Subject: Wire-free robotic lawn mower

Hello,

We build garden machines for a large tool manufacturer, who reopens our price every year. For next season they want a battery robotic lawn mower that steers by RTK satellite positioning, so that owners needn't bury a boundary wire. Plan on 20,000 a year.

It must mow 7,000 m² twice a week, working 12 hours a day, and climb slopes of 40%. Lawns are uneven, and it mustn't scalp the humps. Owners set the cutting height from the panel, over at least 35 to 55 mm, and change the blades themselves. Dealers replace the battery. That is an 18 V system like the rest of the range, and should last two hours at a mean draw of 90 W, in air up to 40 °C.

The mower parks in a shelter that takes 720 mm long, 520 wide and 330 high. It may weigh 16 kg. People will carry it by one grip, which must stand an upward pull of 280 N.

Our charging dock exists already. It has two sprung contacts on the mower's right side, 80 mm apart fore and aft, 159 mm above the ground and 220 mm from the mower's centreline. Each presses with 10 N; they deliver 28 V at 7 A.

It has to pass IEC 60335-2-107. It must react when it bumps into something or is lifted, and have a stop control on top that works wherever a hand lands on it. Owners will hose it down, so we need IP45.

Works cost must stay under €450, and our customer will ask for 3% less each year. We are plastics moulders with an assembly line. Our largest press takes mouldings up to 580 mm long, and the line is staffed by seasonal workers, so nothing may need fitting or adjusting by hand.

Regards,
Purchasing and product management

---

**What the lawn asks for**

1. **Cut 220 mm wide at 0.6 m/s.** That covers 0.22 × 0.6 × 3600 = 475 m²/h, or about 380 after a fifth is lost to overlap and turns. So 7,000 m² takes 18.4 h of mowing. With two hours of charging for every two of mowing, a pass takes 37 h, and half a week offers 42. At 0.5 m/s it would take 44 h, and a 180 mm cut would take 45. The blades stay about 118 mm inside the body's sides, to keep feet away. A 300 mm cut would then need 300 + 2 × 118 = 536 mm of width, against 520 allowed.

2. **Size the drive for the 40% slope.** At 14.1 kg the mower weighs 138 N. The slope takes 51 N and rolling in grass about 13 N. On two wheels of 111 mm radius that is 64 × 0.111 / 2 = 3.6 N m each.

**Two driven wheels, two casters**

3. **Drive only the rear wheels.** Four driven wheels would add two gearmotors, axles and seals. Two already have the torque, so the cost limit decides. The front runs on casters of 76 mm, which swivel freely as the mower turns.

4. **Use a 35 W brushless motor with a 60:1 planetary gearbox on each wheel.** It gives 4.5 N m rated at 52 rpm, and 9 peak. Direct drive would need a motor with up to 60 times the torque.

5. **Let the housing, not the gearbox, carry the wheel.** The axle runs in two 6001 bearings, 18 mm apart between centres, and the wheel's middle lies 24.5 mm outside the outer one. With the whole mower on one wheel, that bearing sees 140 × 42.5 / 18 = 330 N, and a side push of half the weight at the tyre adds 70 × 111 / 18 = 430 N. Its rating is over 2 kN. A sintered steel hub inside the plastic wheel takes the axle's flats and the nut's clamp.

6. **Put the battery low between the drive wheels.** Twenty 18650 cells of 3.5 Ah, five groups of four, hold 20 × 3.6 × 3.5 = 252 Wh. Cheaper ones of 2.5 Ah would hold 180, which is 2.0 h at 90 W when new, with no reserve for an early cut-off or for ageing. The battery adds grip to the driven wheels and comes out from below.

**A cutter that rises over humps**

7. **Spin three swinging blades on one disc.** At 2,900 rpm a 2.5 g blade pulls on its screw with 0.0025 × 0.092 × 304² = 21 N, and it can swing back from a stone. A dished aluminium disc turns freely 9 mm below and slides on the grass. One hole in it reaches each blade screw in turn.

8. **Hang the cutter on two parallel arms, 100 mm long and 24 apart.** Vertical guides are the alternative. Beside the 66 mm motor a guide stands some 40 mm off the cutter's axis, so a push on the sliding disc's far rim acts 140 mm from it. With friction of 0.2 the guide jams unless it is 2 × 0.2 × 140 = 56 mm long, and with 45 mm of travel it needs 101 mm of height. The lid's highest part leaves 86. The arms' reamed eyes have 0.04 mm of play, which lets the cutter tilt by 4 × 0.04 / 24 rad, or 0.4°.

9. **Set the height with a screw, and let the deck lift off it.** A small gearmotor turns an M8 screw at 95 rpm, which moves a slider at 2 mm/s from 30 to 60 mm of cut. The screw's lead angle is about 3°, so it holds without power. The cutter only rests on the slider and can rise another 15 mm.

10. **Cool the motor through the cutter.** The motor's cup is die-cast aluminium, and the pressed aluminium blade guard is screwed to it in the blades' draught. With some 23 W of loss and an estimated 1.3 K/W, it runs about 30 K above the air. This is still to be tested.

**Touch, lift and stop**

11. **Float only the bumper.** If the whole top floated, the charging contacts would shift against the dock, and the antenna and panel cables would flex. Instead a rim and skirt hang on four rubber posts with 5 mm of travel, and a magnet moves under a Hall sensor.

12. **Sense lifting at the casters.** Each stem drops 10 mm when the nose is raised, and takes a magnet away from its sensor.

13. **Make the stop control one broad button that rocks.** It is 82 mm wide, on two posts in loose guides, so a press on either end works. Two magnets feed two separate channels.

**Sky, water and the dock**

14. **Raise the antenna on a pedestal.** Flat on the deck it would start at 222 mm, below the stop button's top at 234. On the pedestal its base lies at 256 and its dome ends at 292.

15. **Seal one tub and keep cables out of its lid.** The lid presses on a foam seal. Charging leads enter through an M12 socket in the right wall, and antenna, panel and rain-sensor leads through one in the left. Motor cables stay inside, with a slack loop to the cutter. A rubber bellows closes the gap round the cutter, and a boot closes each caster stem.

**Mouldings that fit the press**

16. **Split the body.** At 647 mm it can't be one moulding. Tub and lid are 518 mm long; the bumper reaches ahead of them, and the handle and two guards behind.

17. **Choose each plastic by its duty.**
   - Tub, lid, handle and guards: PP-GF30, for stiffness.
   - Visible top covers, except the fenders: ASA, which keeps its colour in the sun. Their screws come from below, so no heads show.
   - Bumper, skirt and fenders: PP, which takes knocks.
   - Arms, wheel cores and blade disc: PA6-GF30.
   - Cell holders and battery case: flame-retardant PC-ABS.

18. **Repeat pieces.** One lift arm serves twice and one caster half four times. Bearings, seals, screws and gearmotors are catalogue kinds that can be quoted again each year.

**Order of assembly**

1. Build the drives, bumper, cutter head, casters, battery and top as units.
2. Fit drives, sockets, bumper and casters to the tub.
3. Fit the arm bracket, height drive, cutter, arms, bellows and guard.
4. Mount the main board and plug in its cables.
5. Close the lid; add handle and rear guards.
6. Set the top on its two pegs, and fit six screws from below and two plugs.
7. Fit wheels, blade disc and sliding disc, then the battery.

**Service**

- Blades: through the sliding disc's hole.
- Battery: eight cover screws, two retainer screws and one plug.
- Electronics: the top lifts off after six screws and two plugs, then the handle and the lid.

**Check against the brief**

- 7,000 m² twice a week: to be tested. On paper it takes 37 h of 42, if two hours of charging restore what two of mowing take.
- 40% slope: torque met, 4.5 N m against 3.6; grip on wet grass to be tested. It takes a friction coefficient of 64 / (138 × cos 22°) = 0.5 even with unloaded casters, so their share must be worked out.
- Humps: 15 mm of float at every setting; scalping to be tested.
- Cutting height: met, 30 to 60 mm for 35 to 55.
- Two hours at 90 W: to be tested. New cells give 252 / 90 = 2.8 h on paper, and after losing a fifth still 252 × 0.8 / 90 = 2.2 h.
- Air at 40 °C: to be tested. The charger is the hot spot, at an estimated 120 °C on the board at 7 A in 45 °C air. Common FR4 stands some 130, so it needs a better heat path. The cells' warmth must be worked out too: most may be charged only up to 45 °C.
- Size: met, 652 × 470 × 292 mm with the bumper fully forward, in 720 × 520 × 330.
- Mass: met, 14.1 kg of 16.
- Grip, 280 N: to be tested. The pull acts 70 mm behind the handle's front edge and the screws lie 22 mm behind it, so the four screws share 280 × 70 / 22 = 890 N.
- Dock: met as drawn; contacts 80 mm apart, at 155 to 162 mm height and 220 mm from the centreline. Only 3 mm remain above the dock's 159, so tyre wear and tolerances must be summed, and the strips made taller if need be.
- IEC 60335-2-107: to be tested, once a lift by the rear grip is sensed too. IP45: to be tested.
- Bump: to be tested. The mower carries ½ × 14.1 × 0.6² = 2.5 J, and the rubber posts absorb only a few hundredths of a joule; the hard stops must take the rest, and the strength of their six posts isn't worked out yet.
- Lift: missed at the rear grip. The casters sense a raised nose, but they stay loaded when the grip is lifted, and nothing else senses it. That is this layout's weak spot. Before release, a lift by the grip must be sensed too and stop the blades, and the 280 N sum must be redone if that changes the handle's mount. Still to be worked out is what moves the sensor: a handle that gives under the pull, or drive wheels that drop. The model lacks this sensing.
- Stop control: either end trips it by design; to be tested.
- RTK steering: to be tested; the source of its correction data is still to be settled.
- Blade and battery changes: met. The 13 mm hole clears the 10 mm screw heads; ten screws and a plug free the pack.
- 18 V: met, 5 × 3.6.
- Mouldings under 580 mm: met, 518 at most.
- No hand fitting: met, with jigs. The cutter's rotor has no shoulder on its shaft, the cells, light pipes and rain electrodes have no stop in their holes, and the casters' magnets have no seat, so jigs set their places while the glue cures.
- €450 at 20,000 a year, and 3% less a year: not costed; parts, moulds and line time must be priced. Two drives instead of four, repeated mouldings and catalogue parts serve it.

design.py (build123d, millimetres) builds the pieces and their assembly, and ends with product, the parts list, where each made piece names the folder of its shop programs. Its other words: bodies: what moves as one, the first standing still; joins: how the copies of a body hold; joints: a tree, each at 0 in the pose drawn; after: joints that move first; holds_by: the pair that keeps a setting, or hand, or load; lifted: off the floor for this move; stops: copies that meet at the end of a range; loops: pins that close a linkage; couples: gears, screws, belts and cables; rolls: how it runs on the floor; springs: their two ends; cables: drawn only; order: each copy with the way it comes from, and how far; show: about six seconds of the product at work; along: threaded on before the wire is fixed; slings: cloth or cord fast to two bodies; yearly: how many are made in a year; spec: the ratings, loads, sizes and flows of such a product; turn: leaves its place by turning; drives: what moves each axis; tools: tool points with their payload; unit: two parts of one bought reducer or screw. Part 1 of 4:

FILE: design.py
"""Robotic lawn mower with a satellite antenna: two driven wheels, two casters, one floating blade disc.
X points forward from the rear axle, Y to the left, Z up from the lawn."""

import functools
import math

from build123d import *


# Mouldings in general
WALL, SHELL = 3.5, 3  # chassis mouldings, covers
SEAM = 0.6
DRAFT, SHUT_OFF = 1, 5  # on walls, and on edges along which the halves of a mould meet
COVER_FILLET, SMALL_FILLET = 1, 0.8  # in a cover's inside corners, and where room is short
# Thread-forming screws: boss, pilot hole, clearance hole
BOSS_L, PILOT_L, CLEAR_L = 9, 3.4, 4.6  # 4.2 screws
BOSS_M, PILOT_M, CLEAR_M = 7.5, 2.85, 3.9  # 3.5 screws
BOSS_S, PILOT_S, CLEAR_S = 6, 2.35, 3.2  # 2.9 screws
BOARD_T = 1.6
SEAT_FIT, METAL_FIT = 0.03, 0.005  # a bored bearing seat's radius is that much tight, in plastic and in aluminium
SIDES = (-1, 1)  # right, left


def polar(radius, angle, centre=(0, 0)):
    return centre[0] + radius * math.cos(math.radians(angle)), centre[1] + radius * math.sin(math.radians(angle))


def ring_of(radius, count, start=0, centre=(0, 0)):
    return [polar(radius, start + 360 * k / count, centre) for k in range(count)]


def paired(places):
    """Each place and its twin on the other side."""
    return [(x, side * y) for x, y in places for side in (SIDES if y else (1,))]


def whole(half):
    """A symmetric outline from its left half, listed from tail to nose."""
    return [(x, -y, *r) for x, y, *r in half] + [c for c in half[::-1] if c[1]]


def oblong(x0, x1, y0, y1, r=0):
    return [(x0, y0, r), (x1, y0, r), (x1, y1, r), (x0, y1, r)]

# Top: its outer skin
SKIN_HALF, SKIN_FOOT = 201, 145
SKIN_PLAN = whole([(-60, SKIN_HALF), (374, SKIN_HALF, 70), (455, 86, 75), (463, 0, 300)])
CROWN_X, CROWN_Z, CROWN_R, CROWN_ACROSS = 265, 209, 308, 1300
FLANK_RISE, FLANK_RUN, CREASE = 78, 41, 1.6
PANEL_Z, PANEL_HALF, PANEL_TAIL = 223, 48, 94
TRAY_Z, LEDGE_Z, FENDER_Z = 186, 172, 180  # the console's seats for its covers
COVER_EDGE = [(282, PANEL_HALF), (307, 141), (292, 163), (164, 168), (135, 181), (168, 207)]  # the white cover's rear edge
COVER_HEM = [(120, 150), (330, 150, 200), (400, 137, 200), (480, 137)]
HEM_HIGH, HEM_PROUD = 4, 0.8  # the lip along the hem
ARCH = [(158, 140), (196, 173, 8), (318, 173, 8), (365, 139)]
BROW = [(143, 130), (194, 182, 8), (321, 182, 8), (383, 130)]
HUMP_FACETS = [((172, 50, 223), (266, 50, 223), (266, 122, 220.5)),  # top
               ((170, 122, 220), (258, 122, 220), (268, 141, 199)),  # side
               ((268, 0, 223), (258, 122, 220), (281, 0, 205)),  # front
               ((176, 50, 223), (161, 122, 220), (140, 60, 208)),  # rear ramp
               ((161, 122, 220), (190, 143, 198), (84, 132, 200))]  # rear corner
SHOULDER_PLAN = [(180, PANEL_HALF), *COVER_EDGE[:2], (188, 145), (163, 125)]
LOUVRE_X, LOUVRE_PITCH, LOUVRE_WIDE, LOUVRES = 191, 16, 7, 4
WELL_WALL = [(108, 168, 8), (128, 198, 4)]  # the console's wall round each wheel
CONSOLE_PLAN = [(-78, 70), (-60, 110), (-38, 110), (-26, 168), *WELL_WALL, (147.5, 198), (149, 195), (132.2, 181.2), (141.5, 176.5), (322, 176.5), (346, 120)]
CONSOLE_FOOT = 133
DECK_PLAN = [(-92, 80, 4), (-68, 117, 4), (84, 130, 4), (153, 68, 3), (153, 30)]
DECK_CROWN = [(-78, 71, 6), (58, 71), (76, 85), (129, 85), (151, 66), (151, 34)]
DECK_FACETS = [((-60, 78, 216), (70, 86, 216), (-60, 116, 192)), ((-79, 0, 216), (-79, 9, 216), (-92, 0, 194)),
               ((-79, 66, 216), (-68, 78, 216), (-92, 80, 192)), ((70, 86, 216), (150, 68, 212), (84, 128, 201))]
DECK_FOOT, DECK_SHOULDER, DECK_TOP = 179, 215, 222
RECESS = oblong(-68, 69, -59, 59, 4)
DECK_GROOVE, DECK_PANEL, DECK_RELIEF = oblong(-44, 66, 62, 63.6, 0.6), [(-80, 112), (-44, 85, 10), (50, 91), (50, 140), (-80, 140)], 0.8  # beside the recess, and sunk into each flank
FENDER_PLAN = [(-10, 154), (48, 147, 30), (96, 147, 4), (96, 200, 4), (66, 216, 40), (-10, 217, 4)]
FENDER_ARCH = [(-30, 241), (36, 242, 75), (72, 221, 20), (94, 201), (110, 170)]
FENDER_FACET = ((-10, 171, 241), (64, 156, 226), (-10, 155, 200))
FENDER_LIP, FENDER_CUT = 7, 169
COVER_SCREWS = paired([(312, 147), (335, 74), (301, 72)])
ARM_SCREWS = paired([(178, 172.5), (238, 171), (274, 170)])
SHOULDER_SCREWS = [(190, 64), (250, 64), (220, 84)]
DECK_SCREWS = paired([(-52, 80), (40, 84), (100, 92)])
FENDER_SCREWS, FENDER_POST_Z = [(x, 160.5) for x in (55, 80)], 197
TOP_SCREWS, TOP_BOSS = paired([(-49, 153), (88, 153), (298, 153)]), 10.5  # from below, through the tub's flange and the lid
TOP_FEET, FOOT_BORE, TRAY_DRAINS = paired([(-58, 56), (52, 56), (324, 52)]), 6.4, paired([(-58, 40), (60, 40)])  # the first and last foot stand over pegs
FOOT_SLOT = 3  # the last one's bore is that much longer than wide

# Keypad, display, stop button and rain sensor
KEYPAD, KEYPAD_T = oblong(100, 213, -41, 41, 6), 0.3
WINDOW, WINDOW_T, WINDOW_LAP = oblong(172, 202, -29, 29, 2), 1, 2.5  # the pane reaches under the foil
KEY_D, PLUNGER_D, SWITCH_HIGH, KEY_GAP = 13, 6, 5.1, 0.15
KEY_TOP, KEY_DOME = 11.5, 0.4  # an embossed key sinks twice its height without stretching the foil
KEYS = [(137, y) for y in (-24, -8, 8, 24)] + [(155, y) for y in (-20, 0, 20)]
MAT_PEGS = paired([(146, 29)])
STOP_X, STOP_TOP, STOP_FOOT, STOP_TRAVEL = 242, 234, 221, 4
STOP_PLAN = oblong(STOP_X - 19, STOP_X + 19, -41, 41, 14)
STOP_POSTS, STOP_POST_D, STOP_GUIDE_Z, STOP_ROCK = paired([(STOP_X, 31)]), 7, 202, 0.8  # each guide widens downward by STOP_ROCK
STOP_MAGNETS = paired([(STOP_X, 17)])  # one for each channel: 1.9 trips it, and a press on its end of the button sinks it 2.7
STOP_DRAINS, DRAIN_D = paired([(STOP_X + 12, 30)]), 6  # in the floor of the button's well, outside the display's case
DISPLAY_Z = 210  # underside of the display board
DISPLAY_SCREWS, DISPLAY_PROPS = paired([(112, 26), (210, 26)]), paired([(146, 10)])
CASE_PLAN = whole([(102, 35, 5), (228, 35, 5), (228, 23, 2), (256, 23, 5)])  # the display board's sealed case; the stop button drains outside it
CASE_Z, CASE_WALL, CASE_GAP, CASE_COVER, NOTCH_X = 201, 2.4, 1, 2.5, 168
CASE_GASKET_WIDE, CASE_GASKET_T, CASE_SCREWS = 4, 1.5, paired([(112, 38.5), (152, 38.5), (206, 38.5), (259.5, 0)])
CASE_VENT = (122, -20)  # a breather under the buzzer lets the sound out and evens the pressure behind the keys
RAIN_AT, RAIN_HIGH, RAIN_SUNK = (112, 65), 6.5, 2.6
RAIN_PAD_Z = DECK_TOP - SHELL - 1.5  # under the screws' heads
RAIN_PLAN = oblong(-21, 21, -11, 11, 4)
RAIN_PINS, RAIN_SCREWS = [(-4.5, 0), (4.5, 0)], [(-13.5, 0), (13.5, 0)]

# The bumper's mounts and guides, and the magnets
MOUNTS, MOUNT_NECK, MOUNT_WAIST, MOUNT_FOOT = paired([(215, 168), (345, 168)]), 9, 14, 18
RIM_POSTS, RIM_POST_D, BUMP = paired([(166, 134), (288, 134), (386, 52)]), 11, 5  # the first two run in slots
RIM_FLOOR, RIM_PLAY, RIM_WASHER_T, BUMP_MAGNET = 99, 0.5, 1.5, (370, 0)
MAGNET_D, MAGNET_T = 6, 3  # stop button and height slider
FAR_MAGNET_D, FAR_MAGNET_T = 8, 4  # bumper and casters, whose sensors lie behind a wall

# Charging contacts, on the right side
CONTACTS_X, CONTACT_Y, CONTACT_Z = (216, 296), -218, 156
STRIP_LONG, STRIP_T, STRIP_HIGH, STRIP_DEEP, STRIP_HOLE, STRIP_LEAD = 28, 0.8, 6, 30, 14, 26

# Bumper rim and skirt
RIM_TAIL, RIM_TOP, SKIRT_TOP, SKIRT_FOOT, SKIRT_NOSE_Z = 128, 128, 102, 54, 81
RIM_PLAN = whole([(60, 236), (384, 218, 62), (485, 90, 70), (489, 0, 600)])
RIM_FLARE, RIM_BAND, RIM_CHAMFER, RIM_WIDE, RIM_STEP = 3, 108, 20, 27, 77
SKIRT_TAIL = [(198, 44), (199.5, 82, 8), (224, SKIRT_TOP, 8)]
SKIRT_HEM = [(404, 46), (434, SKIRT_NOSE_Z, 14), (520, SKIRT_NOSE_Z)]
TEETH_Y, TOOTH_LONG, TOOTH_T, TOOTH_Z, TOOTH_PROUD = [44 * k for k in range(-3, 4)], 34, 3.2, 50, 4.5
RIM_OPENING = whole([(100, 116), (322, 116, 10), (345, 60, 20)])
SKIRT_SCREWS = paired([(250, 213), (345, 208), (424, 147), (473, 66), (475, 22)])

# Handle and rear guards
HANDLE_PLAN = whole([(-154, 72, 8), (-126, 112, 8), (-74, 114, 3)])
HANDLE_GAP = whole([(-134, 54, 8), (-112, 75, 8), (-86, 75), (-66, 92), (-40, 92)])
HANDLE_FOOT, HANDLE_TOP = 138, 173
HANDLE_SCREWS = paired([(-96, 87), (-96, 100)])
GUARD_PLAN = [(-151, 132, 8), (-153, 210, 14), (-143, 226, 8), (-124, 226, 7), (-124, 132, 7)]
GUARD_ARM = [(-140, 110), (-90, 110), (-90, 132), (-75, 147), (-58, 147), (-58, 165), (-140, 170)]
GUARD_FOOT, GUARD_TOP, GUARD_SEAT = 80, 119, 110
GUARD_SCREWS, GUARD_RIBS = [(-98.5, 119), (-89, 146), (-68, 155.5)], [(-86.5, 119), (-80.5, 137.5), (-68, 143.5)]  # each post is tied to the tub's wall
BRUSH_SCREWS = [(-137, y) for y in (185, 197, 209)]

# Antenna
ANTENNA_AT, ANTENNA_R, PEDESTAL_R, PEDESTAL_TOP_R = (-6, 0), 85, 52, 62
WELL_R, WELL_TOP = 21, 202  # the antenna's cable bends in a well under the pedestal
ANTENNA_Z, DOME_Z, DOME_TOP = 256, 264, 292
DOME_CATCHES, DOME_CATCH_WIDE, DOME_CATCH_DEEP = 6, 12, 1
PEDESTAL_SCREWS, BASE_SCREWS = ring_of(36, 3, 60), ring_of(55, 4, 45)
RECEIVER_Z, RECEIVER_R, RECEIVER_SCREWS = 266, 68, ring_of(60, 3)
LIGHTS = [polar(63, 180 + a) for a in (-19, 0, 19)]

# Sealed chassis
TUB_HALF, TUB_BOTTOM, FLOOR_Z, SUMP_NOSE = 145, 41, 100, 65
TUB_PLAN = whole([(-88, TUB_HALF, 22), (368, TUB_HALF, 22), (400, 95, 22)])
FLANGE_Z, FLANGE_WIDE, TONGUE_Z = 145, 15, 148.6
LID_Z, LID_TOP, HUMP_TOP = 151, 176, 193
LID_PLATE_Z = LID_Z + WALL
LID_SEAL_T, LID_SEAL_LAP = 3.5, 0.2  # the seal stands that much over each side of the tub's tongue
FLOOR_TOP = FLOOR_Z + WALL
LID_BOXES = [(oblong(-82, 357, -84, 84, 20), LID_TOP), (oblong(182, 293, 40, 120, 14), LID_TOP), (oblong(206, 303, -37, 37, 10), HUMP_TOP)]
LID_SCREWS = paired([(-96, 30), (60, 153), (150, 153), (240, 153), (335, 153), (391, 124), (408, 60)])
GROMMET_D = 16  # the antenna's plug passes through its hole
BULKHEAD_X, BULKHEAD_Z, BULKHEAD_D, BULKHEAD_BACK = 121, 124, 16, 10  # an M12 panel socket in each side wall: charging on the right, signals on the left
ELBOW_OUT, ELBOW_TAIL = 28, 25  # their right-angle plugs
SIGNAL_CABLE, CHARGING_LEAD, SENSOR_CABLE, MOTOR_CABLE = 5, 2.4, 4, 5
SENSOR_RUNS = {"right lift": (-99, 122), "left lift": (138, 140), "bump": (-76, 122)}  # y and z at which each cable runs forward
CABLE_FORKS = [(x, *run) for run in SENSOR_RUNS.values() for x in (150, 250)]
VENT_AT, VENT_D = (140, -56), 6
HALL_LONG, HALL_WIDE, HALL_HOLES, HALL_OFFSET = 30, 18, [(-11, 0), (11, 0)], 6
LIFT_SENSOR_Z, HOME_Z = 142.8, 110.5  # a lift sensor lies level with the magnet of a caster that carries weight
# Place, turn and height of each Hall board: right lift, left lift, bump, home
HALL_SEATS = [((355, -105), 180, LIFT_SENSOR_Z), ((355, 105), 0, LIFT_SENSOR_Z), ((BUMP_MAGNET[0] - HALL_OFFSET, 0), 90, HOME_Z), ((232, 114), 180, HOME_Z)]
MAIN_Z, MAIN_PLAN = 137, oblong(-72, 58, -76, 76, 3)
MAIN_SCREWS = paired([(-48, 66), (31, 66), (-48, 0), (31, 0)])

# Battery: 5 groups of 4 cells
BAY, BAY_TOP = oblong(-58.2, 37.2, -102.6, 102.6, 4), 85
PACK_PLAN, PACK_WALL = [(-58, -102.4, 4), (37, -102.4, 4), (37, 64.2, 2), (20.6, 64.2, 1), (20.6, 102.4, 4), (-58, 102.4, 4)], 1.6  # the plug lies in its niche
BAY_HOLE, RETAINER_T, RETAINER_WINDOW = (28, 93), 1, 30
CELL_D, CELL_LONG, CELL_PITCH, CELL_GROUPS, PACK_X = 18.4, 65, 19.8, 5, -50
HOLDER_T, HOLDER_BOSS, STRIP_NICKEL, BUS_HOLE = 10, 6, 0.3, 8
PACK_Z, PACK_HALF = (TUB_BOTTOM + BAY_TOP) / 2, (BAY_TOP - TUB_BOTTOM) / 2 - PACK_WALL
RETAINER_SCREWS = paired([(PACK_X + CELL_LONG / 2, 111)])
HATCH_SCREWS = paired([(-77, 75), (-77, 0), (53, 75), (53, 0), (-12, 132)])
GASKET_PLAN, GASKET_WIDE, GASKET_T, GASKET_GAP = oblong(-71, 47, -126, 126, 12), 7, 3, 2

# Casters
CASTERS, CASTER_R, CASTER_W, TRAIL = paired([(355, 127)]), 38, 40, 28
STEM_D, STEM_BEND, STEM_TOP, STEM_KNEE, STEM_SIDE, STEM_TIP = 10, 12, 143, 83, 40, 29
TOWER_TOP, BUSH_D, BUSH_LONG, BUSH_FLANGE, CASTER_DROP = 124, 14, 10, 2, 10
TOWER_D, BOOT_GRIP, BOOT_T = 22, 10, 1.2
CASTER_BEARING, CASTER_SHIM = (22, 6), 1  # 6900, 10 x 22 x 6

# Drive wheels; heights along the axle count from the tyre's inner face
AXLE_Z, WHEEL_R, TREAD_R, CORE_R, CAP_R = 111, 111, 100, 92, 87
WHEEL_Y, WHEEL_W, LUGS, LUG_WIDE, LUG_TURN = 177, 45, 13, 8, 3
SPOKES, SPOKE_TURN, SPOKE_BAR = 5, 34, 3.8
HUB_FOOT, HUB_TOP, RIB_TOP, CATCH_Z = 12, 32, 38, 30
HUB_D, HUB_NECK, SPLINES, SPLINE_ROOT, SPLINE_TIP = 18, 4, 8, 10.5, 12.5  # the steel hub inside the core

# Wheel drives; distances count from the middle of the mower
PAD_Y, PAD_D, PORT_D = 154, 60.5, 53
PAD_SCREWS = [(a * 33, b * 19) for a in SIDES for b in SIDES]
GEARBOX_SCREWS = ring_of(22, 4)
GEARBOX_Y, GEARBOX_LONG, DRIVE_MOTOR_LONG, GEARBOX_D, DRIVE_RATIO = 151, 59, 58, 42, 60
AXLE_D, AXLE_FLATS, AXLE_THREAD, AXLE_TAIL, AXLE_TIP, AXLE_COLLAR = 12, 9, 8, 138, 222, 16
TAIL_FLATS, WHEEL_SEAT = 8.9, 11  # slide into the gearbox's socket of 9; the O-ring passes the wheel's flats without touching them
LEAD_IN, LEAD_IN_ANGLE, AXLE_NECK = 2, 15, WHEEL_Y + HUB_FOOT - 2  # the taper over which an O-ring goes onto its shaft, and where the axle's begins
AXLE_BEARINGS, SLEEVE_LONG = (153, 171), 10  # 6001, 12 x 28 x 8
HOUSING_NOSE, SEAT_6001, GLAND_HIGH, GLAND_LONG = AXLE_BEARINGS[1] + 16, 14 - SEAT_FIT, 0.8, 1.4  # a sleeve's gland takes an O-ring of 1

# Cutter; heights count from the blades' underside
DISC_AT, CUT_HEIGHT, CUT_RANGE, FLOAT = (190, 0), 45, (30, 60), 15
BLADES, BLADE_PIVOT, BLADE_LONG, BLADE_WIDE, BLADE_T, BLADE_REACH, BLADE_BEVEL = 3, 88, 35, 18, 0.6, 21.6, 20
DISC_R, DISC_Z, DISC_SEAT, DISC_SCREWS = 98, 1.2, 11, ring_of(19, 3, 60)
GLIDER_R, GLIDER_T, GLIDER_Z, GLIDER_SCREWS = 100, 1.2, -9, ring_of(21, 3)
SHIELD_R, SHIELD_Z, SHIELD_FOOT, SHIELD_T, SHIELD_SCREWS = 119, 16, -6, 1.5, ring_of(22, 4, 45)
EDGE_BREAK = 0.3  # brushed onto the trimmed rims of guard and gliding disc, which a hand meets when it changes the blades
CUP_Z, CUP_TOP, CUP_R, CAP_SCREWS = 27, 86, 30.03, [polar(39, a) for a in (72, 180, 288)]
STATOR_Z, STATOR_LONG, STATOR_D, ROTOR_D = 44, 30, 60, 31
SHAFT_D, SHAFT_BEARINGS, GLIDER_BEARINGS = 8, (33, 79), (-9, -2)  # 608, 8 x 22 x 7
SHAFT_TAP, HUB_KEYWAY, BLADE_HOLE, BLADE_SOCKET = 11, 4.9, 6.3, 2
INSERT_HOLE, INSERT_LONG, INSERT_FLANGE, INSERT_FLANGE_T = 5.6, 8.2, 7.1, 0.8  # flanged heat-set insert M4
KEY_Z, KEY_LONG, KEY, KEY_DEEP = 11, 12, 2, 1.2  # DIN 6885 A 2 x 2 x 12
LEAD_ANGLE, LEAD_Z, LEAD_SLOT = 230, STATOR_Z + STATOR_LONG + 4.3, 8  # where the motor's cable leaves
CAST_DRAFT, CAST_PILOT, CAST_HOLE, SPIGOT_LONG, SPIGOT_R, END_PLAY = 1.1, 3.1, 11.5, 4, 30, 0.3
SEAL_TRACK, HUB_BACK = 12, CUP_Z - 0.6
OPENING_R, RING_SCREWS, BELLOWS_T = 61, ring_of(73, 10, 38, DISC_AT), 1.6
FOLDS, FOLD_T = (59, 44, 55, 39.5, 50, 36), 1.1  # the bellows' radii from floor to cup

# Parallel arms and height drive
ARM_LONG, ARM_WIDE, ARM_GAP, PIN_D, CHEEK_Y, CHEEK_T = 100, 40, 24, 6, 20.3, 3
PIN_PLAY = 0.04  # ground pins in reamed holes: the four joints tilt the cutter by 0.4 degrees
CUP_PIN_X, CUP_PIN_Z, PIVOT_Z = 42, 82, 134
LIFT_PIN = (DISC_AT[0] + CUP_PIN_X, CUT_HEIGHT + CUP_PIN_Z)
ARM_SLOPE = math.degrees(math.asin((PIVOT_Z - LIFT_PIN[1]) / ARM_LONG))
PIVOT_X = LIFT_PIN[0] + ARM_LONG * math.cos(math.radians(ARM_SLOPE))
ARM_PIN_LONG, LIFT_PIN_LONG, PIN_GRIP = 50.5, 92, 2 * (CHEEK_Y + CHEEK_T) + 0.6
BRACKET_Z, BRACKET_HALF, BRACKET_ROUND = 114, 17, 9
BRACKET_SCREWS = [(PIVOT_X + a * 9, b * 8) for a in SIDES for b in SIDES]
SPRING_ARM, SPRING_D, SPRING_WIRE, SPRING_FREE, SPRING_FITTED = 35, 14, 1, 46, 25.3
SPRING_AT = (PIVOT_X - SPRING_ARM, 0)
SCREW_AT, ROD_AT, ROD_D, LEAD_D, LEAD = (233, 90), (213, 90), 5, 8, 1.25
PINION_TEETH, GEAR_TEETH, MODULE, GEAR_Z, GEAR_T = 18, 36, 1, 164, 6
LIFT_MOTOR_AT = (SCREW_AT[0] + MODULE * (PINION_TEETH + GEAR_TEETH) / 2, SCREW_AT[1])
LIFT_MOTOR_SCREWS = [(LIFT_MOTOR_AT[0], LIFT_MOTOR_AT[1] + side * 8.5) for side in SIDES]
BRIDGE_Z, BRIDGE_SCREWS = 157, [(197, 103), (279, 106), (279, 73)]
GEAR_FOOT, GEAR_FLAT, PINION_FOOT = BRIDGE_Z + WALL + 0.3, 2.2, BRIDGE_Z + 4  # the pinion stands on the end of its shaft's flat
SLIDER_HIGH, FINGER_T, BLOCK_HIGH, BLOCK_Y, HOME_MAGNET_Z = 20, 3, 10, 62, 12.5
BLOCK_POSTS = [(SCREW_AT[0] + side * 10.5, BLOCK_Y) for side in SIDES]
SLIDER_Z, BLOCK_STOP = LIFT_PIN[1] - BLOCK_HIGH / 2 - FINGER_T, FINGER_T + BLOCK_HIGH + FLOAT
SOCKET_TOP, SOCKET_FLOOR = SLIDER_Z - (CUT_HEIGHT - CUT_RANGE[0]), 98
SLIDER_STOP = SLIDER_Z + SLIDER_HIGH + CUT_RANGE[1] - CUT_HEIGHT

# Boards: their outlines and the sockets that cables plug into
PROTECTION_PLAN = oblong(-62, 62, -17, 17, 2)
PATCH_SIDE, PATCH_HIGH, PATCH_FEED = 56, 12, (0, 25)
# Molex Mini-Fit and Micro-Fit: poles in a row, pitch, depth
CONNECTORS = {"Power": (2, 4.2, 12.8), "Motor": (4, 3, 9.9), "Signal": (3, 3, 9.9), "Sensor": (2, 3, 9.9), "Link": (4, 3, 9.9), "Loom": (8, 3, 9.9)}
PLUG_LONG = 10
# Each socket: its kind, the middle of its mouth, and the way that it faces
MAIN_SOCKETS = {"battery": ("Power", -62, 76, 90), "charger": ("Power", -62, -76, -90), "right drive": ("Motor", -9, -76, -90), "left drive": ("Motor", -9, 76, 90), "cutter": ("Motor", 58, -27, 0),
                "height": ("Signal", 58, 30, 0), "loom": ("Loom", 58, 7, 0),
                "right lift": ("Sensor", 58, -68, 0), "left lift": ("Sensor", 58, 66, 0), "bump": ("Sensor", 58, -55, 0), "home": ("Sensor", 58, 50, 0)}
PACK_SOCKET, DISPLAY_SOCKET, RECEIVER_SOCKET = ("Power", 62, 0, 0), ("Link", NOTCH_X, 8, 90), ("Link", 27, 0, 180)
CELL_TAPS = [(-56, 11), (-50, -12), (-19.8, 13.5), (10, -13.5), (19.8, 13.5), (42, -11.5)]  # from the pack's minus to its plus
HALL_LEAD = (0, -HALL_OFFSET)
STOP_SPRING = (10.4, 0.7, 21)  # outside, wire, free length


# ---------------------------------------------------------------- Features that the pieces share

ON_BASE = (Align.CENTER, Align.CENTER, Align.MIN)
SIDE_VIEW = Plane.XZ  # sketch x, z; its normal points to the right side of the mower


def lean(height, angle=DRAFT):
    return abs(height) * math.tan(math.radians(angle))


def outline(corners, inset=0):
    """A closed wire through corners (x, y) or (x, y, radius), set in by inset."""
    if sum(a[0] * b[1] - b[0] * a[1] for a, b in zip(corners, corners[1:] + corners[:1])) < 0:
        corners = corners[::-1]
    points, bends = [Vector(*c[:2]) for c in corners], []
    for k, p in enumerate(points):
        a, b = (p - points[k - 1]).normalized(), (points[(k + 1) % len(points)] - p).normalized()
        turn = math.atan2(a.cross(b).Z, a.dot(b))
        inward = Vector(-a.Y - b.Y, a.X + b.X).normalized()
        p += inward * inset / math.cos(turn / 2)
        if len(corners[k]) > 2 and corners[k][2]:
            r = max(corners[k][2] - math.copysign(1, turn) * inset, 0.5)
            run = r * abs(math.tan(turn / 2))
            bends.append((p - a * run, p + inward * math.copysign(r / math.cos(turn / 2) - r, turn), p + b * run))
        else:
            bends.append((p,))
    edges = []
    for bend, following in zip(bends, bends[1:] + bends[:1]):
        edges += [Edge.make_three_point_arc(*bend)] if len(bend) > 1 else []
        edges.append(Edge.make_line(bend[-1], following[0]))
    return Wire(edges)


def stepped(corners, levels, plane=Plane.XY):
    """A ruled loft of one outline through levels (inset, height)."""
    return Solid.make_loft([plane.offset(z) * outline(corners, inset) for inset, z in levels], ruled=True)


def drafted(corners, z0, z1, inset=0, angle=DRAFT, plane=Plane.XY):
    """An extrusion that narrows from z0 toward z1."""
    return stepped(corners, [(inset, z0), (inset + lean(z1 - z0, angle), z1)], plane)


def slab(corners, z0, z1, inset=0, plane=Plane.XY):
    return Solid.extrude(plane.offset(z0) * Face(outline(corners, inset)), plane.z_dir * (z1 - z0))


def rod(at, z0, z1, d, plane=Plane.XY):
    return plane.location * Pos(*at, min(z0, z1)) * Solid.make_cylinder(d / 2, abs(z1 - z0))


def post(at, z0, z1, d, angle=0.7, plane=Plane.XY):
    """A round boss from its root z0 to its tip z1, where it is d across."""
    radii = (d / 2 + lean(z1 - z0, angle), d / 2)
    return plane.location * Pos(*at, min(z0, z1)) * Solid.make_cone(*(radii if z1 > z0 else radii[::-1]), abs(z1 - z0))


def cored(at, mouth, end, d, plane=Plane.XY):
    """A moulded hole that is d across at its mouth and narrows toward its end."""
    return post(at, mouth, end, d - 2 * lean(end - mouth, 0.6), 0.6, plane)


def boss(at, z0, z1, d=BOSS_M, pilot=PILOT_M):
    """A screw boss from its root z0 to its tip z1."""
    return post(at, z0, z1, d) - cored(at, z1, z0, pilot)


def rib(a, b, z0, z1, thick=1.6):
    """A rib from a to b, from its root z0 to its tip z1, where it is that thick."""
    along = Vector(*b) - Vector(*a)
    place = Pos(*a) * Rot(0, 0, math.degrees(math.atan2(along.Y, along.X)))
    return place * drafted(oblong(0, along.length, -thick / 2, thick / 2), z0, z1, -lean(z1 - z0, 0.6), 0.6)


def section(profile):
    """The half section (radius, z) of a round piece, to revolve about Z."""
    return SIDE_VIEW * Face(outline(profile))


def spun(profile, at=(0, 0)):
    return Pos(*at) * Solid.revolve(section(profile), 360, Axis.Z)


def faceted(body, facets, wall=0, twin=True):
    """Cuts away what lies above each plane through three points, and above its twin on the other side."""
    for points in facets:
        for side in SIDES if twin and any(p[1] for p in points) and not square_to_x(points) else (1,):
            a, b, c = (Vector(x, side * y, z) for x, y, z in points)
            up = (b - a).cross(c - a).normalized()
            up *= math.copysign(1, up.Z)
            body = body.split(Plane(a - up * wall, z_dir=up), Keep.BOTTOM)
    return body


def square_to_x(points):
    a, b, c = map(Vector, points)
    return abs((b - a).cross(c - a).Y) < 1e-6


def other_side(shape):
    return shape.mirror(Plane.XZ)


def around(shape, count, start=0):
    """Copies at even steps about Z."""
    return [Rot(0, 0, start + 360 * k / count) * shape for k in range(count)]


def holes(places, z0, z1, d):
    return [rod(at, z0, z1, d) for at in places]


def joined(*shapes):
    return shapes[0].fuse(*shapes[1:]).solid()


def sharp_edges(body, inside=True):
    """The edges along which its faces turn through more than 50 degrees: its inside corners, or its outside ones."""
    normals = {}
    for face in body.faces():
        for edge in face.edges():
            normals.setdefault(edge, []).append(face.normal_at(edge @ 0.5))
    sharp = {edge: pair[0] - pair[1] for edge, pair in normals.items() if len(pair) == 2 and pair[0].get_angle(pair[1]) > 50}
    return ShapeList(edge for edge, across in sharp.items() if body.is_inside(edge @ 0.5 + across * 0.1) == inside)


def eased(room, cover, radius=COVER_FILLET, longer=0):
    """The hollow of a cover with its level and its longer corners rounded, so that the walls round it meet without a notch."""
    sharp = sharp_edges(room.solid(), inside=False)
    corners = [edge for edge in sharp if (edge.length > longer or edge in sharp.filter_by(Plane.XY)) and cover.is_inside(edge @ 0.5)]
    return room.solid().fillet(radius, corners)


# ---------------------------------------------------------------- Top


def blend(values, soft):
    """The least of the values, with the change from one to the next rounded."""
    least = min(values)
    return least - soft * math.log(sum(math.exp((least - v) / soft) for v in values))


def skin_height(x, y):
    """A crowned hood between flanks that rise from the sides and from the two cheeks of the nose."""
    (x0, y0, _), (x1, y1, _) = SKIN_PLAN[-2], SKIN_PLAN[-3]
    cheek = ((x0 - x) * (y0 - y1) + (y0 - abs(y)) * (x1 - x0)) / math.hypot(x1 - x0, y1 - y0)
    inset = blend([SKIN_HALF - abs(y), cheek], 4)
    flank = SKIN_FOOT + FLANK_RISE * (1 - math.exp(-inset / FLANK_RUN) if inset > 0 else inset / FLANK_RUN)
    ahead = x - CROWN_X
    fall = CROWN_R - math.sqrt(CROWN_R**2 - ahead**2) if ahead > 0 else 9 * (ahead / 290) ** 4
    return blend([flank, CROWN_Z - fall - y * y / (2 * CROWN_ACROSS)], CREASE)


@functools.cache
def skin(wall, stations):
    """The top's outer body, lofted through sections at those stations, or the room under that wall."""
    def point(x, y):
        slope = math.hypot(skin_height(x + 0.5, y) - skin_height(x - 0.5, y), skin_height(x, y + 0.5) - skin_height(x, y - 0.5))
        return Vector(x, y, skin_height(x, y) - wall * math.hypot(1, slope))

    across, sections = [*range(-210, -70, 14), *range(-70, 70, 35), *range(70, 211, 14)], []
    for x in stations:
        top = [point(x, y) for y in across]
        foot = [top[-1], Vector(x, across[-1], -60), Vector(x, across[0], -60), top[0]]
        sections.append(Wire([Edge.make_spline(top, parameters=across), *(Edge.make_line(a, b) for a, b in zip(foot, foot[1:]))]))
    return Solid.make_loft(sections)


def front_skin(wall):
    return skin(wall, (120, 170, 220, 260, 290, *range(310, 471, 16)))


def rear_skin(wall):
    return skin(wall, range(-90, 351, 55))


def hump(wall):
    """The raised band from shoulder to shoulder."""
    return faceted(slab(oblong(70, 300, -160, 160), TRAY_Z + 2 - 2 * wall, 240), HUMP_FACETS, wall)


def make_front_cover():
    def shell(wall):
        return front_skin(wall) & drafted(SKIN_PLAN, 130 - wall, 230, wall - 0.5, 3)

    def body(wall):
        brow = slab(BROW, 150, 210, wall, SIDE_VIEW) & drafted(oblong(150, 370, -SKIN_HALF + 2.5, -160), 130, 200, wall, 1)
        return joined(shell(wall), faceted(brow, [((0, -197, 179), (9, -197, 179), (0, -176, 189))], wall, twin=False))

    bosses = [boss(at, 215, TRAY_Z) for at in COVER_SCREWS] + [boss(at, 200, LEDGE_Z) for at in ARM_SCREWS]
    lip = shell(-HEM_PROUD) & slab([*((x, z + HEM_HIGH, *bend) for x, z, *bend in COVER_HEM), (480, 132), (120, 132)], -230, 230, plane=SIDE_VIEW)
    with BuildPart() as cover:
        add([body(0), lip])
        add(body(SHELL).cut(*bosses), mode=Mode.SUBTRACT)
        add(drafted(whole([*COVER_EDGE, (COVER_EDGE[-1][0], 230), (490, 230)]), 125, 215, SEAM / 2 - lean(70)), mode=Mode.INTERSECT)
        add(slab([*COVER_HEM, (480, 100), (120, 100)], -230, 230, plane=SIDE_VIEW), mode=Mode.SUBTRACT)
        add(slab(ARCH, 178, 230, plane=SIDE_VIEW), mode=Mode.SUBTRACT)  # over the charging contacts
    return cover.part


def louvre(x, wall):
    """One scoop across a shoulder's edge: steep at the rear, its floor rising to the front."""
    scoop = drafted(oblong(x, x + LOUVRE_WIDE, 88, 139), 228, 195, -wall - 0.8, 3)
    return scoop.split(Plane((x, 98, 221 - wall * 1.1), z_dir=(-0.2, 0.4, 1)), Keep.TOP)


@functools.cache
def make_left_shoulder():
    places = [LOUVRE_X + LOUVRE_PITCH * k for k in range(LOUVRES)]
    bosses = [boss(at, 230, TRAY_Z, BOSS_L - 0.6, PILOT_L) for at in SHOULDER_SCREWS]
    with BuildPart() as shoulder:
        add(joined(rear_skin(0), hump(0)) & drafted(SHOULDER_PLAN, TRAY_Z, 230, SEAM / 2 - lean(205 - TRAY_Z)))
        add([louvre(x, 0) for x in places], mode=Mode.SUBTRACT)
        add(eased(joined(rear_skin(SHELL), hump(SHELL)), shoulder.solid()).cut(*(louvre(x, 2) for x in places), *bosses), mode=Mode.SUBTRACT)
    return shoulder.part


def make_right_shoulder():
    with BuildPart() as shoulder:
        add(other_side(make_left_shoulder()))
    return shoulder.part


def seat(corners, floor, wall):
    """A sunk seat in the console for a cover of that outline, or the lump that it makes underneath."""
    return drafted(corners, 240, floor - wall, -wall - SEAM - lean(240 - floor))


def console_body(wall):
    shoulders = seat(whole([SHOULDER_PLAN[0], *SHOULDER_PLAN[:2:-1], (296, 142), (284, 163), (284, 190), (380, 190)]), TRAY_Z, wall)
    deck = seat(whole([(-110, 116), *(c[:2] for c in DECK_PLAN[1:4])]), TRAY_Z, wall)
    arm = seat([(380, 161), *COVER_EDGE[2:], (168, 230), (380, 230)], LEDGE_Z, wall)
    fender = seat([*(c[:2] for c in FENDER_PLAN[:3]), (96, 190), (-10, 190)], FENDER_Z, wall)
    panel = drafted(oblong(PANEL_TAIL, 310, -PANEL_HALF, PANEL_HALF, 6), TRAY_Z - 1 - 2 * wall, PANEL_Z - wall, 0.65 * wall + SEAM / 2 - lean(21 + 2 * wall))
    body = joined(rear_skin(wall), hump(wall)).cut(shoulders, deck, arm, fender, other_side(arm), other_side(fender))
    return joined(body, faceted(panel, HUMP_FACETS[2:3], wall))


def stop_guide(at):
    """A guide for one of the stop button's posts, and its bore: close at the top and wider below, so that the button rocks freely and can't cock."""
    (x, y), floor, half = at, STOP_FOOT - STOP_TRAVEL, STOP_POST_D / 2 + 0.45
    level = lambda z, long, wide: Pos(0, 0, z) * outline(oblong(x - long, x + long, y - wide, y + wide, STOP_POST_D / 2))
    return drafted(oblong(x - 6.2, x + 6.2, y - 6.2, y + 6.2, 5), floor, STOP_GUIDE_Z, -lean(floor - STOP_GUIDE_Z)), Solid.make_loft([level(floor, half, half), level(STOP_GUIDE_Z, half + 0.2, half + STOP_ROCK)], ruled=True)


def case_notch(wider=0):
    """The display cable's grommet slides into it."""
    return drafted(oblong(NOTCH_X - 4.5, NOTCH_X + 4.5, 28, 40), CASE_Z, DISPLAY_Z, -wider, 3)


def between_wells():
    """The room between the console's two wheel walls."""
    return drafted(whole([(-120, WELL_WALL[0][1]), *WELL_WALL, (400, WELL_WALL[1][1])]), 120, 235, SHELL - lean(60))


def outrigger(at):
    """The wall round each wheel runs on behind it, and carries the top's rear boss."""
    (x, y), outside = at, math.copysign(WELL_WALL[0][1], at[1])
    wall = drafted(oblong(x - 6, x + 29, *sorted((y, outside))), CONSOLE_FOOT, LEDGE_Z, -lean(47)) - between_wells()
    wall = wall.split(Plane((x - 2, y, LEDGE_Z), z_dir=(1, 0, -lean(1, SHUT_OFF))))
    return [wall, rib(at, (x, outside - math.copysign(SHELL / 2, y)), LEDGE_Z, LID_PLATE_Z, 2.4), post(at, LEDGE_Z, LID_PLATE_Z, TOP_BOSS)]


def leaning_rim(a, b, foot):
    """What comes off the console's rim from a to b, above foot, where a wall ends in it and the mould's halves meet along that end."""
    out = Vector(a[1] - b[1], b[0] - a[0]).normalized() * 8
    strip = [a, b, *((x + out.X, y + out.Y) for x, y in (b, a))]
    return drafted(strip, DECK_TOP, foot, -lean(DECK_TOP - foot, SHUT_OFF), SHUT_OFF)


def under_panel(wall):
    """A wall that hangs from the console's panel, with its roots rounded."""
    ceiling = PANEL_Z - SHELL
    body = joined(wall, slab(oblong(PANEL_TAIL, 270, -PANEL_HALF, PANEL_HALF), ceiling, PANEL_Z))
    return body.fillet(SMALL_FILLET, sharp_edges(body).filter_by_position(Axis.Z, ceiling - 0.1, ceiling + 0.1))


def slotted_foot(root):
    """Its slot points at the other peg, so that lid and console needn't shrink alike."""
    (x0, y0), (x, y) = TOP_FEET[0], TOP_FEET[-1]
    plan = lambda d: oblong(-(d + FOOT_SLOT) / 2, (d + FOOT_SLOT) / 2, -d / 2, d / 2, d / 2 - 0.2)
    foot = drafted(plan(TOP_BOSS), root, LID_TOP, -lean(root - LID_TOP)) - drafted(plan(FOOT_BORE), LID_TOP, root)
    return Pos(x, y) * Rot(0, 0, math.degrees(math.atan2(y - y0, x - x0))) * foot


def make_console():
    floor, under, ledge, pane = STOP_FOOT - STOP_TRAVEL, TRAY_Z - SHELL, LEDGE_Z - SHELL, PANEL_Z - KEYPAD_T - WINDOW_T
    guides, bores = zip(*map(stop_guide, STOP_POSTS))
    case = drafted(CASE_PLAN, PANEL_Z, CASE_Z, -lean(PANEL_Z - CASE_Z, 0.6), 0.6).cut(drafted(CASE_PLAN, CASE_Z, PANEL_Z, CASE_WALL, 0.6), case_notch())
    inside = [under_panel(drafted(STOP_PLAN, PANEL_Z, floor - SHELL, -2.4)), *(boss(at, PANEL_Z, DISPLAY_Z + BOARD_T, BOSS_S, PILOT_S) for at in DISPLAY_SCREWS), *guides, under_panel(case),
              *(post(at, PANEL_Z - 1, CASE_Z, BOSS_M) for at in CASE_SCREWS)]
    ends = [leaning_rim(*CONSOLE_PLAN[2:4], LEDGE_Z), leaning_rim(*CONSOLE_PLAN[-2:], ledge - 1)]
    hung = list(zip(TOP_SCREWS[2:], [FENDER_Z - SHELL] * 2 + [under] * 2))
    with BuildPart() as console:
        add(console_body(0) & drafted(whole(CONSOLE_PLAN), CONSOLE_FOOT, 235, -lean(47)))
        fillet(sharp_edges(console.part).filter_by(Plane.XY), SMALL_FILLET)
        add([*ends, *map(other_side, ends)], mode=Mode.SUBTRACT)
        add(eased(console_body(SHELL) & between_wells(), console.solid(), longer=50).cut(*inside), mode=Mode.SUBTRACT)
        add([boss(at, under, LID_TOP, TOP_BOSS, FOOT_BORE) for at in TOP_FEET[:-1]] + [slotted_foot(under)] + [post(at, FENDER_Z, FENDER_POST_Z, 12) for at in paired(FENDER_SCREWS)]
            + [post(at, root + 1, LID_PLATE_Z, TOP_BOSS) for at, root in hung] + [solid for at in TOP_SCREWS[:2] for solid in outrigger(at)])
        add([post(at, FENDER_Z - SHELL - COVER_FILLET, FENDER_POST_Z - SHELL, 7.6) for at in paired(FENDER_SCREWS)], mode=Mode.SUBTRACT)
        add([drafted(STOP_PLAN, PANEL_Z + 1, floor, -0.7), slab(KEYPAD, PANEL_Z - KEYPAD_T, PANEL_Z + 1, -0.4)], mode=Mode.SUBTRACT)
        add([slab(WINDOW, pane, PANEL_Z, -WINDOW_LAP - 0.2), slab(WINDOW, PANEL_Z - SHELL, PANEL_Z, 0.5)], mode=Mode.SUBTRACT)
        add(drafted(oblong(272, 311, -42, 42, 3), under - 1, 199), mode=Mode.SUBTRACT)  # clears the lid's hump
        add([*holes(COVER_SCREWS + DECK_SCREWS, under, TRAY_Z, CLEAR_M), *holes(paired(SHOULDER_SCREWS) + moved_by(PEDESTAL_SCREWS, ANTENNA_AT), under, TRAY_Z, CLEAR_L),
             *holes(ARM_SCREWS, ledge, LEDGE_Z, CLEAR_M), *holes(paired(FENDER_SCREWS), FENDER_POST_Z - SHELL, FENDER_POST_Z, CLEAR_M),
             *holes(TRAY_DRAINS, under, TRAY_Z, DRAIN_D), *holes(STOP_DRAINS, floor - SHELL, floor, DRAIN_D), rod(ANTENNA_AT, under, TRAY_Z, 2 * (WELL_R + SHELL) + 0.6), rod(RAIN_AT, under, TRAY_Z, 14),
             *holes(KEYS, PANEL_Z - SHELL, PANEL_Z, KEY_D), *holes(MAT_PEGS, PANEL_Z - SHELL, PANEL_Z, 3), *bores,
             *(cored(at, LID_PLATE_Z, end, PILOT_L) for at, end in [*((at, ledge) for at in TOP_SCREWS[:2]), *hung]), *(cored(at, CASE_Z, PANEL_Z - SHELL, PILOT_S) for at in CASE_SCREWS[:-1]), cored(CASE_SCREWS[-1], CASE_Z, floor - SHELL, PILOT_S)], mode=Mode.SUBTRACT)
    return console.part


def make_display_cover():
    face = CASE_Z - CASE_GAP
    with BuildPart() as cover:
        add([slab(CASE_PLAN, face - CASE_COVER, face), *holes(CASE_SCREWS, face - CASE_COVER, face, 9)])
        add([post(at, face, CASE_Z, BOSS_S) for at in CASE_SCREWS])  # limit the gasket's squeeze
        add([post(at, face, DISPLAY_Z, 3.2) for at in DISPLAY_PROPS])  # back the board under the keys
        add(post(CASE_VENT, face, face - CASE_COVER + WALL, VENT_D + 4))
        add([cored(at, face - CASE_COVER, CASE_Z, CLEAR_S + 0.1) for at in CASE_SCREWS] + [rod(CASE_VENT, face - CASE_COVER, face - CASE_COVER + WALL, VENT_D)], mode=Mode.SUBTRACT)
    return cover.part


def case_gasket_opening():
    return [(x + math.copysign(CASE_GASKET_WIDE, NOTCH_X - x), y - math.copysign(CASE_GASKET_WIDE, y), 2) for x, y, _ in CASE_PLAN]


def make_display_gasket():
    """Self-adhesive, and drawn at its free thickness."""
    with BuildPart() as gasket:
        add(slab(CASE_PLAN, 0, CASE_GASKET_T))
        add(slab(case_gasket_opening(), 0, CASE_GASKET_T), mode=Mode.SUBTRACT)
    return gasket.part


def make_display_grommet():
    """Bought with the display's cable; it slides into the case's notch, and the cover keeps it there."""
    outer = CASE_PLAN[-1][1] + 0.15
    inner = outer - CASE_WALL - 0.3
    band = lambda y0, y1, top: slab(oblong(NOTCH_X - 9, NOTCH_X + 9, y0, y1), CASE_Z, top)
    with BuildPart() as grommet:
        add([band(inner, outer, DISPLAY_Z) & case_notch(), *(band(y, y + 1.5, DISPLAY_Z - 0.2) & case_notch(1.5) for y in (inner - 1.5, outer))])
        add(rod((NOTCH_X, DISPLAY_Z - connector_size(DISPLAY_SOCKET[0])[1] / 2), -40, -28, SIGNAL_CABLE, SIDE_VIEW), mode=Mode.SUBTRACT)
    return grommet.part


def make_rear_deck():
    def body(wall):
        base = faceted(drafted(whole(DECK_PLAN), DECK_FOOT - wall, DECK_SHOULDER - wall, wall, 2), DECK_FACETS, wall)
        crown = stepped(whole(DECK_CROWN), [(wall + 0.4, 200 - wall), (wall + 1, DECK_SHOULDER + 1 - wall / 2), (5.5 + wall / 2, DECK_TOP - wall)])
        return joined(base, crown) - drafted(oblong(-110, -50, -55, 55), DECK_TOP + 1, 211 - wall, -wall - 3, 12)

    def openings(wall):
        notch = oblong(PANEL_TAIL, 200, -PANEL_HALF, PANEL_HALF, 6)
        return [drafted(RECESS, DECK_TOP + 1, TRAY_Z - 1, -wall - 0.6, 1), drafted(notch, DECK_TOP + 1, DECK_FOOT - 9, -wall - 1.3, 0.7)]

    rain = lambda places: [(RAIN_AT[0] + x, RAIN_AT[1] + y) for x, y in places]
    flank = drafted(DECK_PANEL, DECK_TOP, DECK_FOOT, -1, 2)
    relief = [flank - faceted(flank, DECK_FACETS[:1], DECK_RELIEF, twin=False), drafted(DECK_GROOVE, DECK_TOP, DECK_TOP - DECK_RELIEF, 0, 5)]
    with BuildPart() as deck:
        add(body(0))
        add(eased(body(SHELL).cut(*openings(SHELL)), deck.solid(), SMALL_FILLET, longer=60).cut(*(boss(at, 230, TRAY_Z) for at in DECK_SCREWS)), mode=Mode.SUBTRACT)
        add([post(at, DECK_TOP - SHELL, RAIN_PAD_Z, 9.5, 10) for at in rain(RAIN_SCREWS)])
        add([*openings(0), *relief, *map(other_side, relief)], mode=Mode.SUBTRACT)
        add(drafted(whole([(-81, 72), (-62, 112), (-41, 112), (-41, 140), (200, 140)]), 170, TRAY_Z, -0.6, SHUT_OFF), mode=Mode.SUBTRACT)  # stands on the console
        add([*holes(rain(RAIN_SCREWS), RAIN_PAD_Z, DECK_TOP, CLEAR_S), *holes(rain(RAIN_SCREWS), DECK_TOP - RAIN_SUNK, DECK_TOP, BOSS_S + 0.4),
             rod(RAIN_AT, DECK_TOP - SHELL, DECK_TOP, 14)], mode=Mode.SUBTRACT)
    return deck.part


@functools.cache
def make_left_fender():
    arch = lambda wall: slab([*FENDER_ARCH, (110, 150), (-30, 150)], -240, -130, wall, SIDE_VIEW)
    body = lambda wall: faceted(drafted(FENDER_PLAN, FENDER_Z - wall, 250, wall, 1.5) & arch(wall), [FENDER_FACET], wall, twin=False)
    under_lip = joined(arch(FENDER_LIP), slab(oblong(60, 120, 130, 240), 150, 193))
    tail = slab([(-20, 170), (12, 170), (-5, 233), (-20, 233)], -230, -130, plane=SIDE_VIEW)
    with BuildPart() as fender:
        add(body(0))
        add(body(SHELL).cut(*(boss(at, 245, FENDER_POST_Z) for at in FENDER_SCREWS)), mode=Mode.SUBTRACT)
        add(under_lip & drafted(oblong(-50, 130, FENDER_CUT, 250), 170, 250, 0, 3), mode=Mode.SUBTRACT)  # room for the wheel
        add(tail, mode=Mode.SUBTRACT)
    return fender.part


def make_right_fender():
    with BuildPart() as fender:
        add(other_side(make_left_fender()))
    return fender.part

def make_stop_button():
    ceiling = STOP_TOP - SHELL
    with BuildPart() as button:
        add(drafted(STOP_PLAN, STOP_FOOT, STOP_TOP, 0, 2))
        fillet(button.edges().group_by(Axis.Z)[-1], 4)
        add(stepped(STOP_PLAN, [(2.2, STOP_FOOT), (2.6, ceiling - 1.5), (4, ceiling)]), mode=Mode.SUBTRACT)
        add([boss(at, ceiling, STOP_GUIDE_Z, STOP_POST_D) for at in STOP_POSTS] + [boss(at, ceiling, STOP_FOOT + 0.5, 9, 4.5) for at in STOP_MAGNETS])
        add(holes(STOP_MAGNETS, STOP_FOOT, STOP_FOOT + 0.5 + MAGNET_T, MAGNET_D + 0.15), mode=Mode.SUBTRACT)
    return button.part


def key_dome(at, z):
    """An embossed key's face, which rises from z."""
    return post(at, z, z + KEY_DOME, KEY_TOP, 45)


def make_keypad():
    with BuildPart() as keypad:
        add([slab(KEYPAD, 0, KEYPAD_T), *(key_dome(at, KEYPAD_T) for at in KEYS)])
        add([slab(WINDOW, 0, KEYPAD_T), *(key_dome(at, 0) for at in KEYS)], mode=Mode.SUBTRACT)
    return keypad.part


def make_key_mat():
    """Its plungers reach from the switches to the keypad's foil."""
    web, xs, ys = PANEL_Z - SHELL, *zip(*KEYS)
    middle, edge = (min(xs) + max(xs)) / 2, KEY_D / 2 + 1
    with BuildPart() as mat:
        add(slab(oblong(min(xs) - edge, max(xs) + edge, min(ys) - edge, max(ys) + edge, edge), web - 1, web))
        add([post(at, web, PANEL_Z - KEYPAD_T + KEY_DOME, PLUNGER_D, 2) for at in KEYS] + [post(at, web - 1, DISPLAY_Z + BOARD_T + SWITCH_HIGH + KEY_GAP, PLUNGER_D - 1, 2) for at in KEYS])
        add(rib((middle, min(ys)), (middle, max(ys)), web - 1, DISPLAY_Z + BOARD_T, 3))  # stands on the board
        add([post(at, web, web + 2, 2.8, 2) for at in MAT_PEGS])
    return mat.part


def make_display_window():
    with BuildPart() as window:
        extrude(Face(outline(WINDOW, -WINDOW_LAP)), WINDOW_T, dir=(0, 0, 1))
    return window.part


def make_rain_sensor():
    ceiling = RAIN_HIGH - 1.6
    with BuildPart() as cap:
        add(drafted(RAIN_PLAN, 0, RAIN_HIGH, 0, 2))
        fillet(cap.edges().group_by(Axis.Z)[-1], 1.5)
        add(drafted(RAIN_PLAN, 0, ceiling, 1.8, 2), mode=Mode.SUBTRACT)
        fillet(sharp_edges(cap.part), SMALL_FILLET)
        add([boss(at, ceiling, -RAIN_SUNK, BOSS_S, PILOT_S) for at in RAIN_SCREWS] + [post(at, ceiling, 1, 6) for at in RAIN_PINS])
        add(holes(RAIN_PINS, 0, RAIN_HIGH, 3.15), mode=Mode.SUBTRACT)
    return cap.part


def holder_screws():
    return [at for at in ARM_SCREWS if at[1] < 0 and at[0] > CONTACTS_X[0]]


def strip_screws():
    return [(x, CONTACT_Y + STRIP_HOLE) for x in CONTACTS_X]


def make_contact_holder():
    top = LEDGE_Z - SHELL

    def body(wall):
        bar = drafted(oblong(CONTACTS_X[0] - 20, CONTACTS_X[1] + 20, -193, -163, 3), CONTACT_Z - wall, top - wall, wall, 2)
        noses = []
        for x in CONTACTS_X:
            root = stepped(oblong(x - 18, x + 18, CONTACT_Y + 11, -180, 6), [(wall, CONTACT_Z - wall), (wall + 0.5, top - 3 - wall / 2), (3.5 + wall / 2, top + 1 - wall)])
            tip = stepped(oblong(x - 17, x + 17, CONTACT_Y, -185, 3), [(wall, CONTACT_Z - wall), (wall + 0.1, CONTACT_Z + 7 - wall / 2), (2.5 + wall / 2, CONTACT_Z + 9.5 - wall)])
            noses += [root, tip]
        return joined(bar, *noses)

    with BuildPart() as holder:
        add(body(0))
        add(eased(body(2), holder.solid()).cut(*(boss(at, top, CONTACT_Z) for at in strip_screws())), mode=Mode.SUBTRACT)
        add(holes(holder_screws(), top - 2, top, CLEAR_M), mode=Mode.SUBTRACT)
        add(drafted(oblong(CONTACTS_X[0] - 23, CONTACTS_X[0] - 16, -187, -176), CONTACT_Z, top - 2.5, -0.7, SHUT_OFF), mode=Mode.SUBTRACT)  # for the leads
    return holder.part


def make_charging_strip():
    """Its upper face lies at z = 0, and the inside of its contact leg at y = 0."""
    with BuildPart() as strip:
        with BuildSketch(Plane.YZ):
            Polygon((-STRIP_T, -STRIP_T), (STRIP_DEEP, -STRIP_T), (STRIP_DEEP, 0), (0, 0), (0, STRIP_HIGH), (-STRIP_T, STRIP_HIGH), align=None)
        extrude(amount=STRIP_LONG / 2, both=True)
        for corner, radius in ((0, STRIP_T), (-STRIP_T, 2 * STRIP_T)):
            fillet(strip.edges().filter_by(Axis.X).sort_by_distance((0, corner, corner))[0], radius)
        add(rod((0, STRIP_HOLE + STRIP_T), -1, 1, CLEAR_M), mode=Mode.SUBTRACT)
        add(rod((0, STRIP_LEAD), -1, 1, 2.5), mode=Mode.SUBTRACT)  # the lead is soldered in here
    return strip.part


# ---------------------------------------------------------------- Bumper rim, skirt, handle and guards


def flared(wall, foot, top):
    """The side that rim and skirt share."""
    return drafted(RIM_PLAN, foot, top, wall - lean(SKIRT_TOP - foot, RIM_FLARE), RIM_FLARE)


def skirt_zone():
    return slab([*SKIRT_TAIL, (520, SKIRT_TOP), (520, SKIRT_TAIL[0][1])], -250, 250, plane=SIDE_VIEW)


def make_bumper_rim():
    def body(wall):
        foot, band = SKIRT_FOOT - wall, RIM_BAND - 0.4 * wall
        ring = stepped(RIM_PLAN, [(wall - lean(SKIRT_TOP - foot, RIM_FLARE), foot), (wall + lean(band - SKIRT_TOP, RIM_FLARE), band), (RIM_CHAMFER + 0.4 * wall, RIM_TOP - wall)])
        ring = faceted(ring, [((RIM_TAIL, 0, SKIRT_FOOT), (RIM_TAIL, 9, SKIRT_FOOT), (RIM_TAIL + 1, 0, RIM_STEP)),
                              ((RIM_TAIL + 2, 0, RIM_STEP + 6), (RIM_TAIL + 2, 9, RIM_STEP + 6), (RIM_TAIL + 32, 0, RIM_TOP))], wall)
        notch = slab(oblong(100, 220, 180, 260), RIM_STEP - wall, 140).split(Plane((180, 231 - 1.1 * wall, RIM_STEP), z_dir=(-0.42, 1, 0.12)), Keep.TOP)
        return ring.cut(notch, other_side(notch), drafted(RIM_PLAN, RIM_TOP + 1, RIM_FLOOR - wall, RIM_WIDE - wall, 2))

    under, reach, slot = RIM_FLOOR - WALL, RIM_POST_D / 2 + BUMP + 0.05, RIM_POST_D / 2 + 0.7
    with BuildPart() as rim:
        add(body(0))
        add(body(WALL).cut(*(boss(at, RIM_TOP, SKIRT_TOP) for at in SKIRT_SCREWS)), mode=Mode.SUBTRACT)
        add(skirt_zone() - slab(RIM_PLAN, 40, 110, RIM_CHAMFER), mode=Mode.SUBTRACT)
        add(drafted(RIM_OPENING, 110, 40), mode=Mode.SUBTRACT)
        add(post(BUMP_MAGNET, under, RIM_FLOOR - FAR_MAGNET_T - 2, FAR_MAGNET_D + 5))
        add([slab(oblong(x - reach, x + reach, y - slot, y + slot, RIM_POST_D / 2), under, RIM_FLOOR) for x, y in RIM_POSTS[:2]] + holes(RIM_POSTS[2:], under, RIM_FLOOR, 2 * reach), mode=Mode.SUBTRACT)
        add([*holes(CASTERS, under, RIM_FLOOR, 36), *holes(MOUNTS, under, RIM_FLOOR, MOUNT_NECK), rod(BUMP_MAGNET, RIM_FLOOR - FAR_MAGNET_T, RIM_FLOOR, FAR_MAGNET_D - 0.1),
             *holes(TOP_SCREWS[4:], under, RIM_FLOOR, 10)], mode=Mode.SUBTRACT)  # the last let a driver through
    return rim.part


def mount_length():
    return FLANGE_Z - WALL - RIM_FLOOR


def make_mount_post():
    """The bumper hangs on four of these, which centre it: 4 mm of travel take some 15 N. One end buttons into the rim's floor at z = 0, the other into the tub's flange."""
    neck, barb = MOUNT_NECK / 2, MOUNT_NECK / 2 + 0.8
    end = [(0, -WALL - 5), (neck - 1.5, -WALL - 5), (barb, -WALL - 1.5), (barb, -WALL), (neck, -WALL), (neck, 0), (MOUNT_FOOT / 2, 0), (MOUNT_FOOT / 2, 3), (MOUNT_WAIST / 2, 7, 6)]
    with BuildPart() as mount:
        revolve(section(end + [(r, mount_length() - z, *bend) for r, z, *bend in end[::-1]]), Axis.Z)
    return mount.part


def tooth(y):
    """A fin under the nose, and the rib that carries it up the skirt's face."""
    nose = max(p.X for p in outline(RIM_PLAN).intersect(Edge.make_line((400, y), (520, y))).vertices()) + TOOTH_PROUD
    tail, ledge = nose - TOOTH_LONG, SKIRT_TOP - WALL
    side = [(tail - 0.6, ledge), (tail, TOOTH_Z + 9), (nose - 13, TOOTH_Z), (nose - 0.4, TOOTH_Z + 8), (nose, SKIRT_NOSE_Z), (nose + 0.4, ledge)]
    fin = slab(side, -y - 5, -y + 5, plane=SIDE_VIEW) & drafted(oblong(380, 520, y - TOOTH_T / 2, y + TOOTH_T / 2), ledge, TOOTH_Z - 1, -lean(ledge - SKIRT_NOSE_Z, 0.6), 0.6)
    fin -= slab(oblong(380, 520, -200, 200), SKIRT_NOSE_Z, 110) - flared(1, SKIRT_FOOT, 110)
    face = faceted(drafted(oblong(nose - 12, nose, y - TOOTH_T / 2, y + TOOTH_T / 2), SKIRT_NOSE_Z, SKIRT_TOP - 1), [((nose, 0, SKIRT_NOSE_Z), (nose, 9, SKIRT_NOSE_Z), (nose - 2.5, 0, SKIRT_TOP))], twin=False)
    return [fin, face - flared(1, SKIRT_FOOT, 110)]
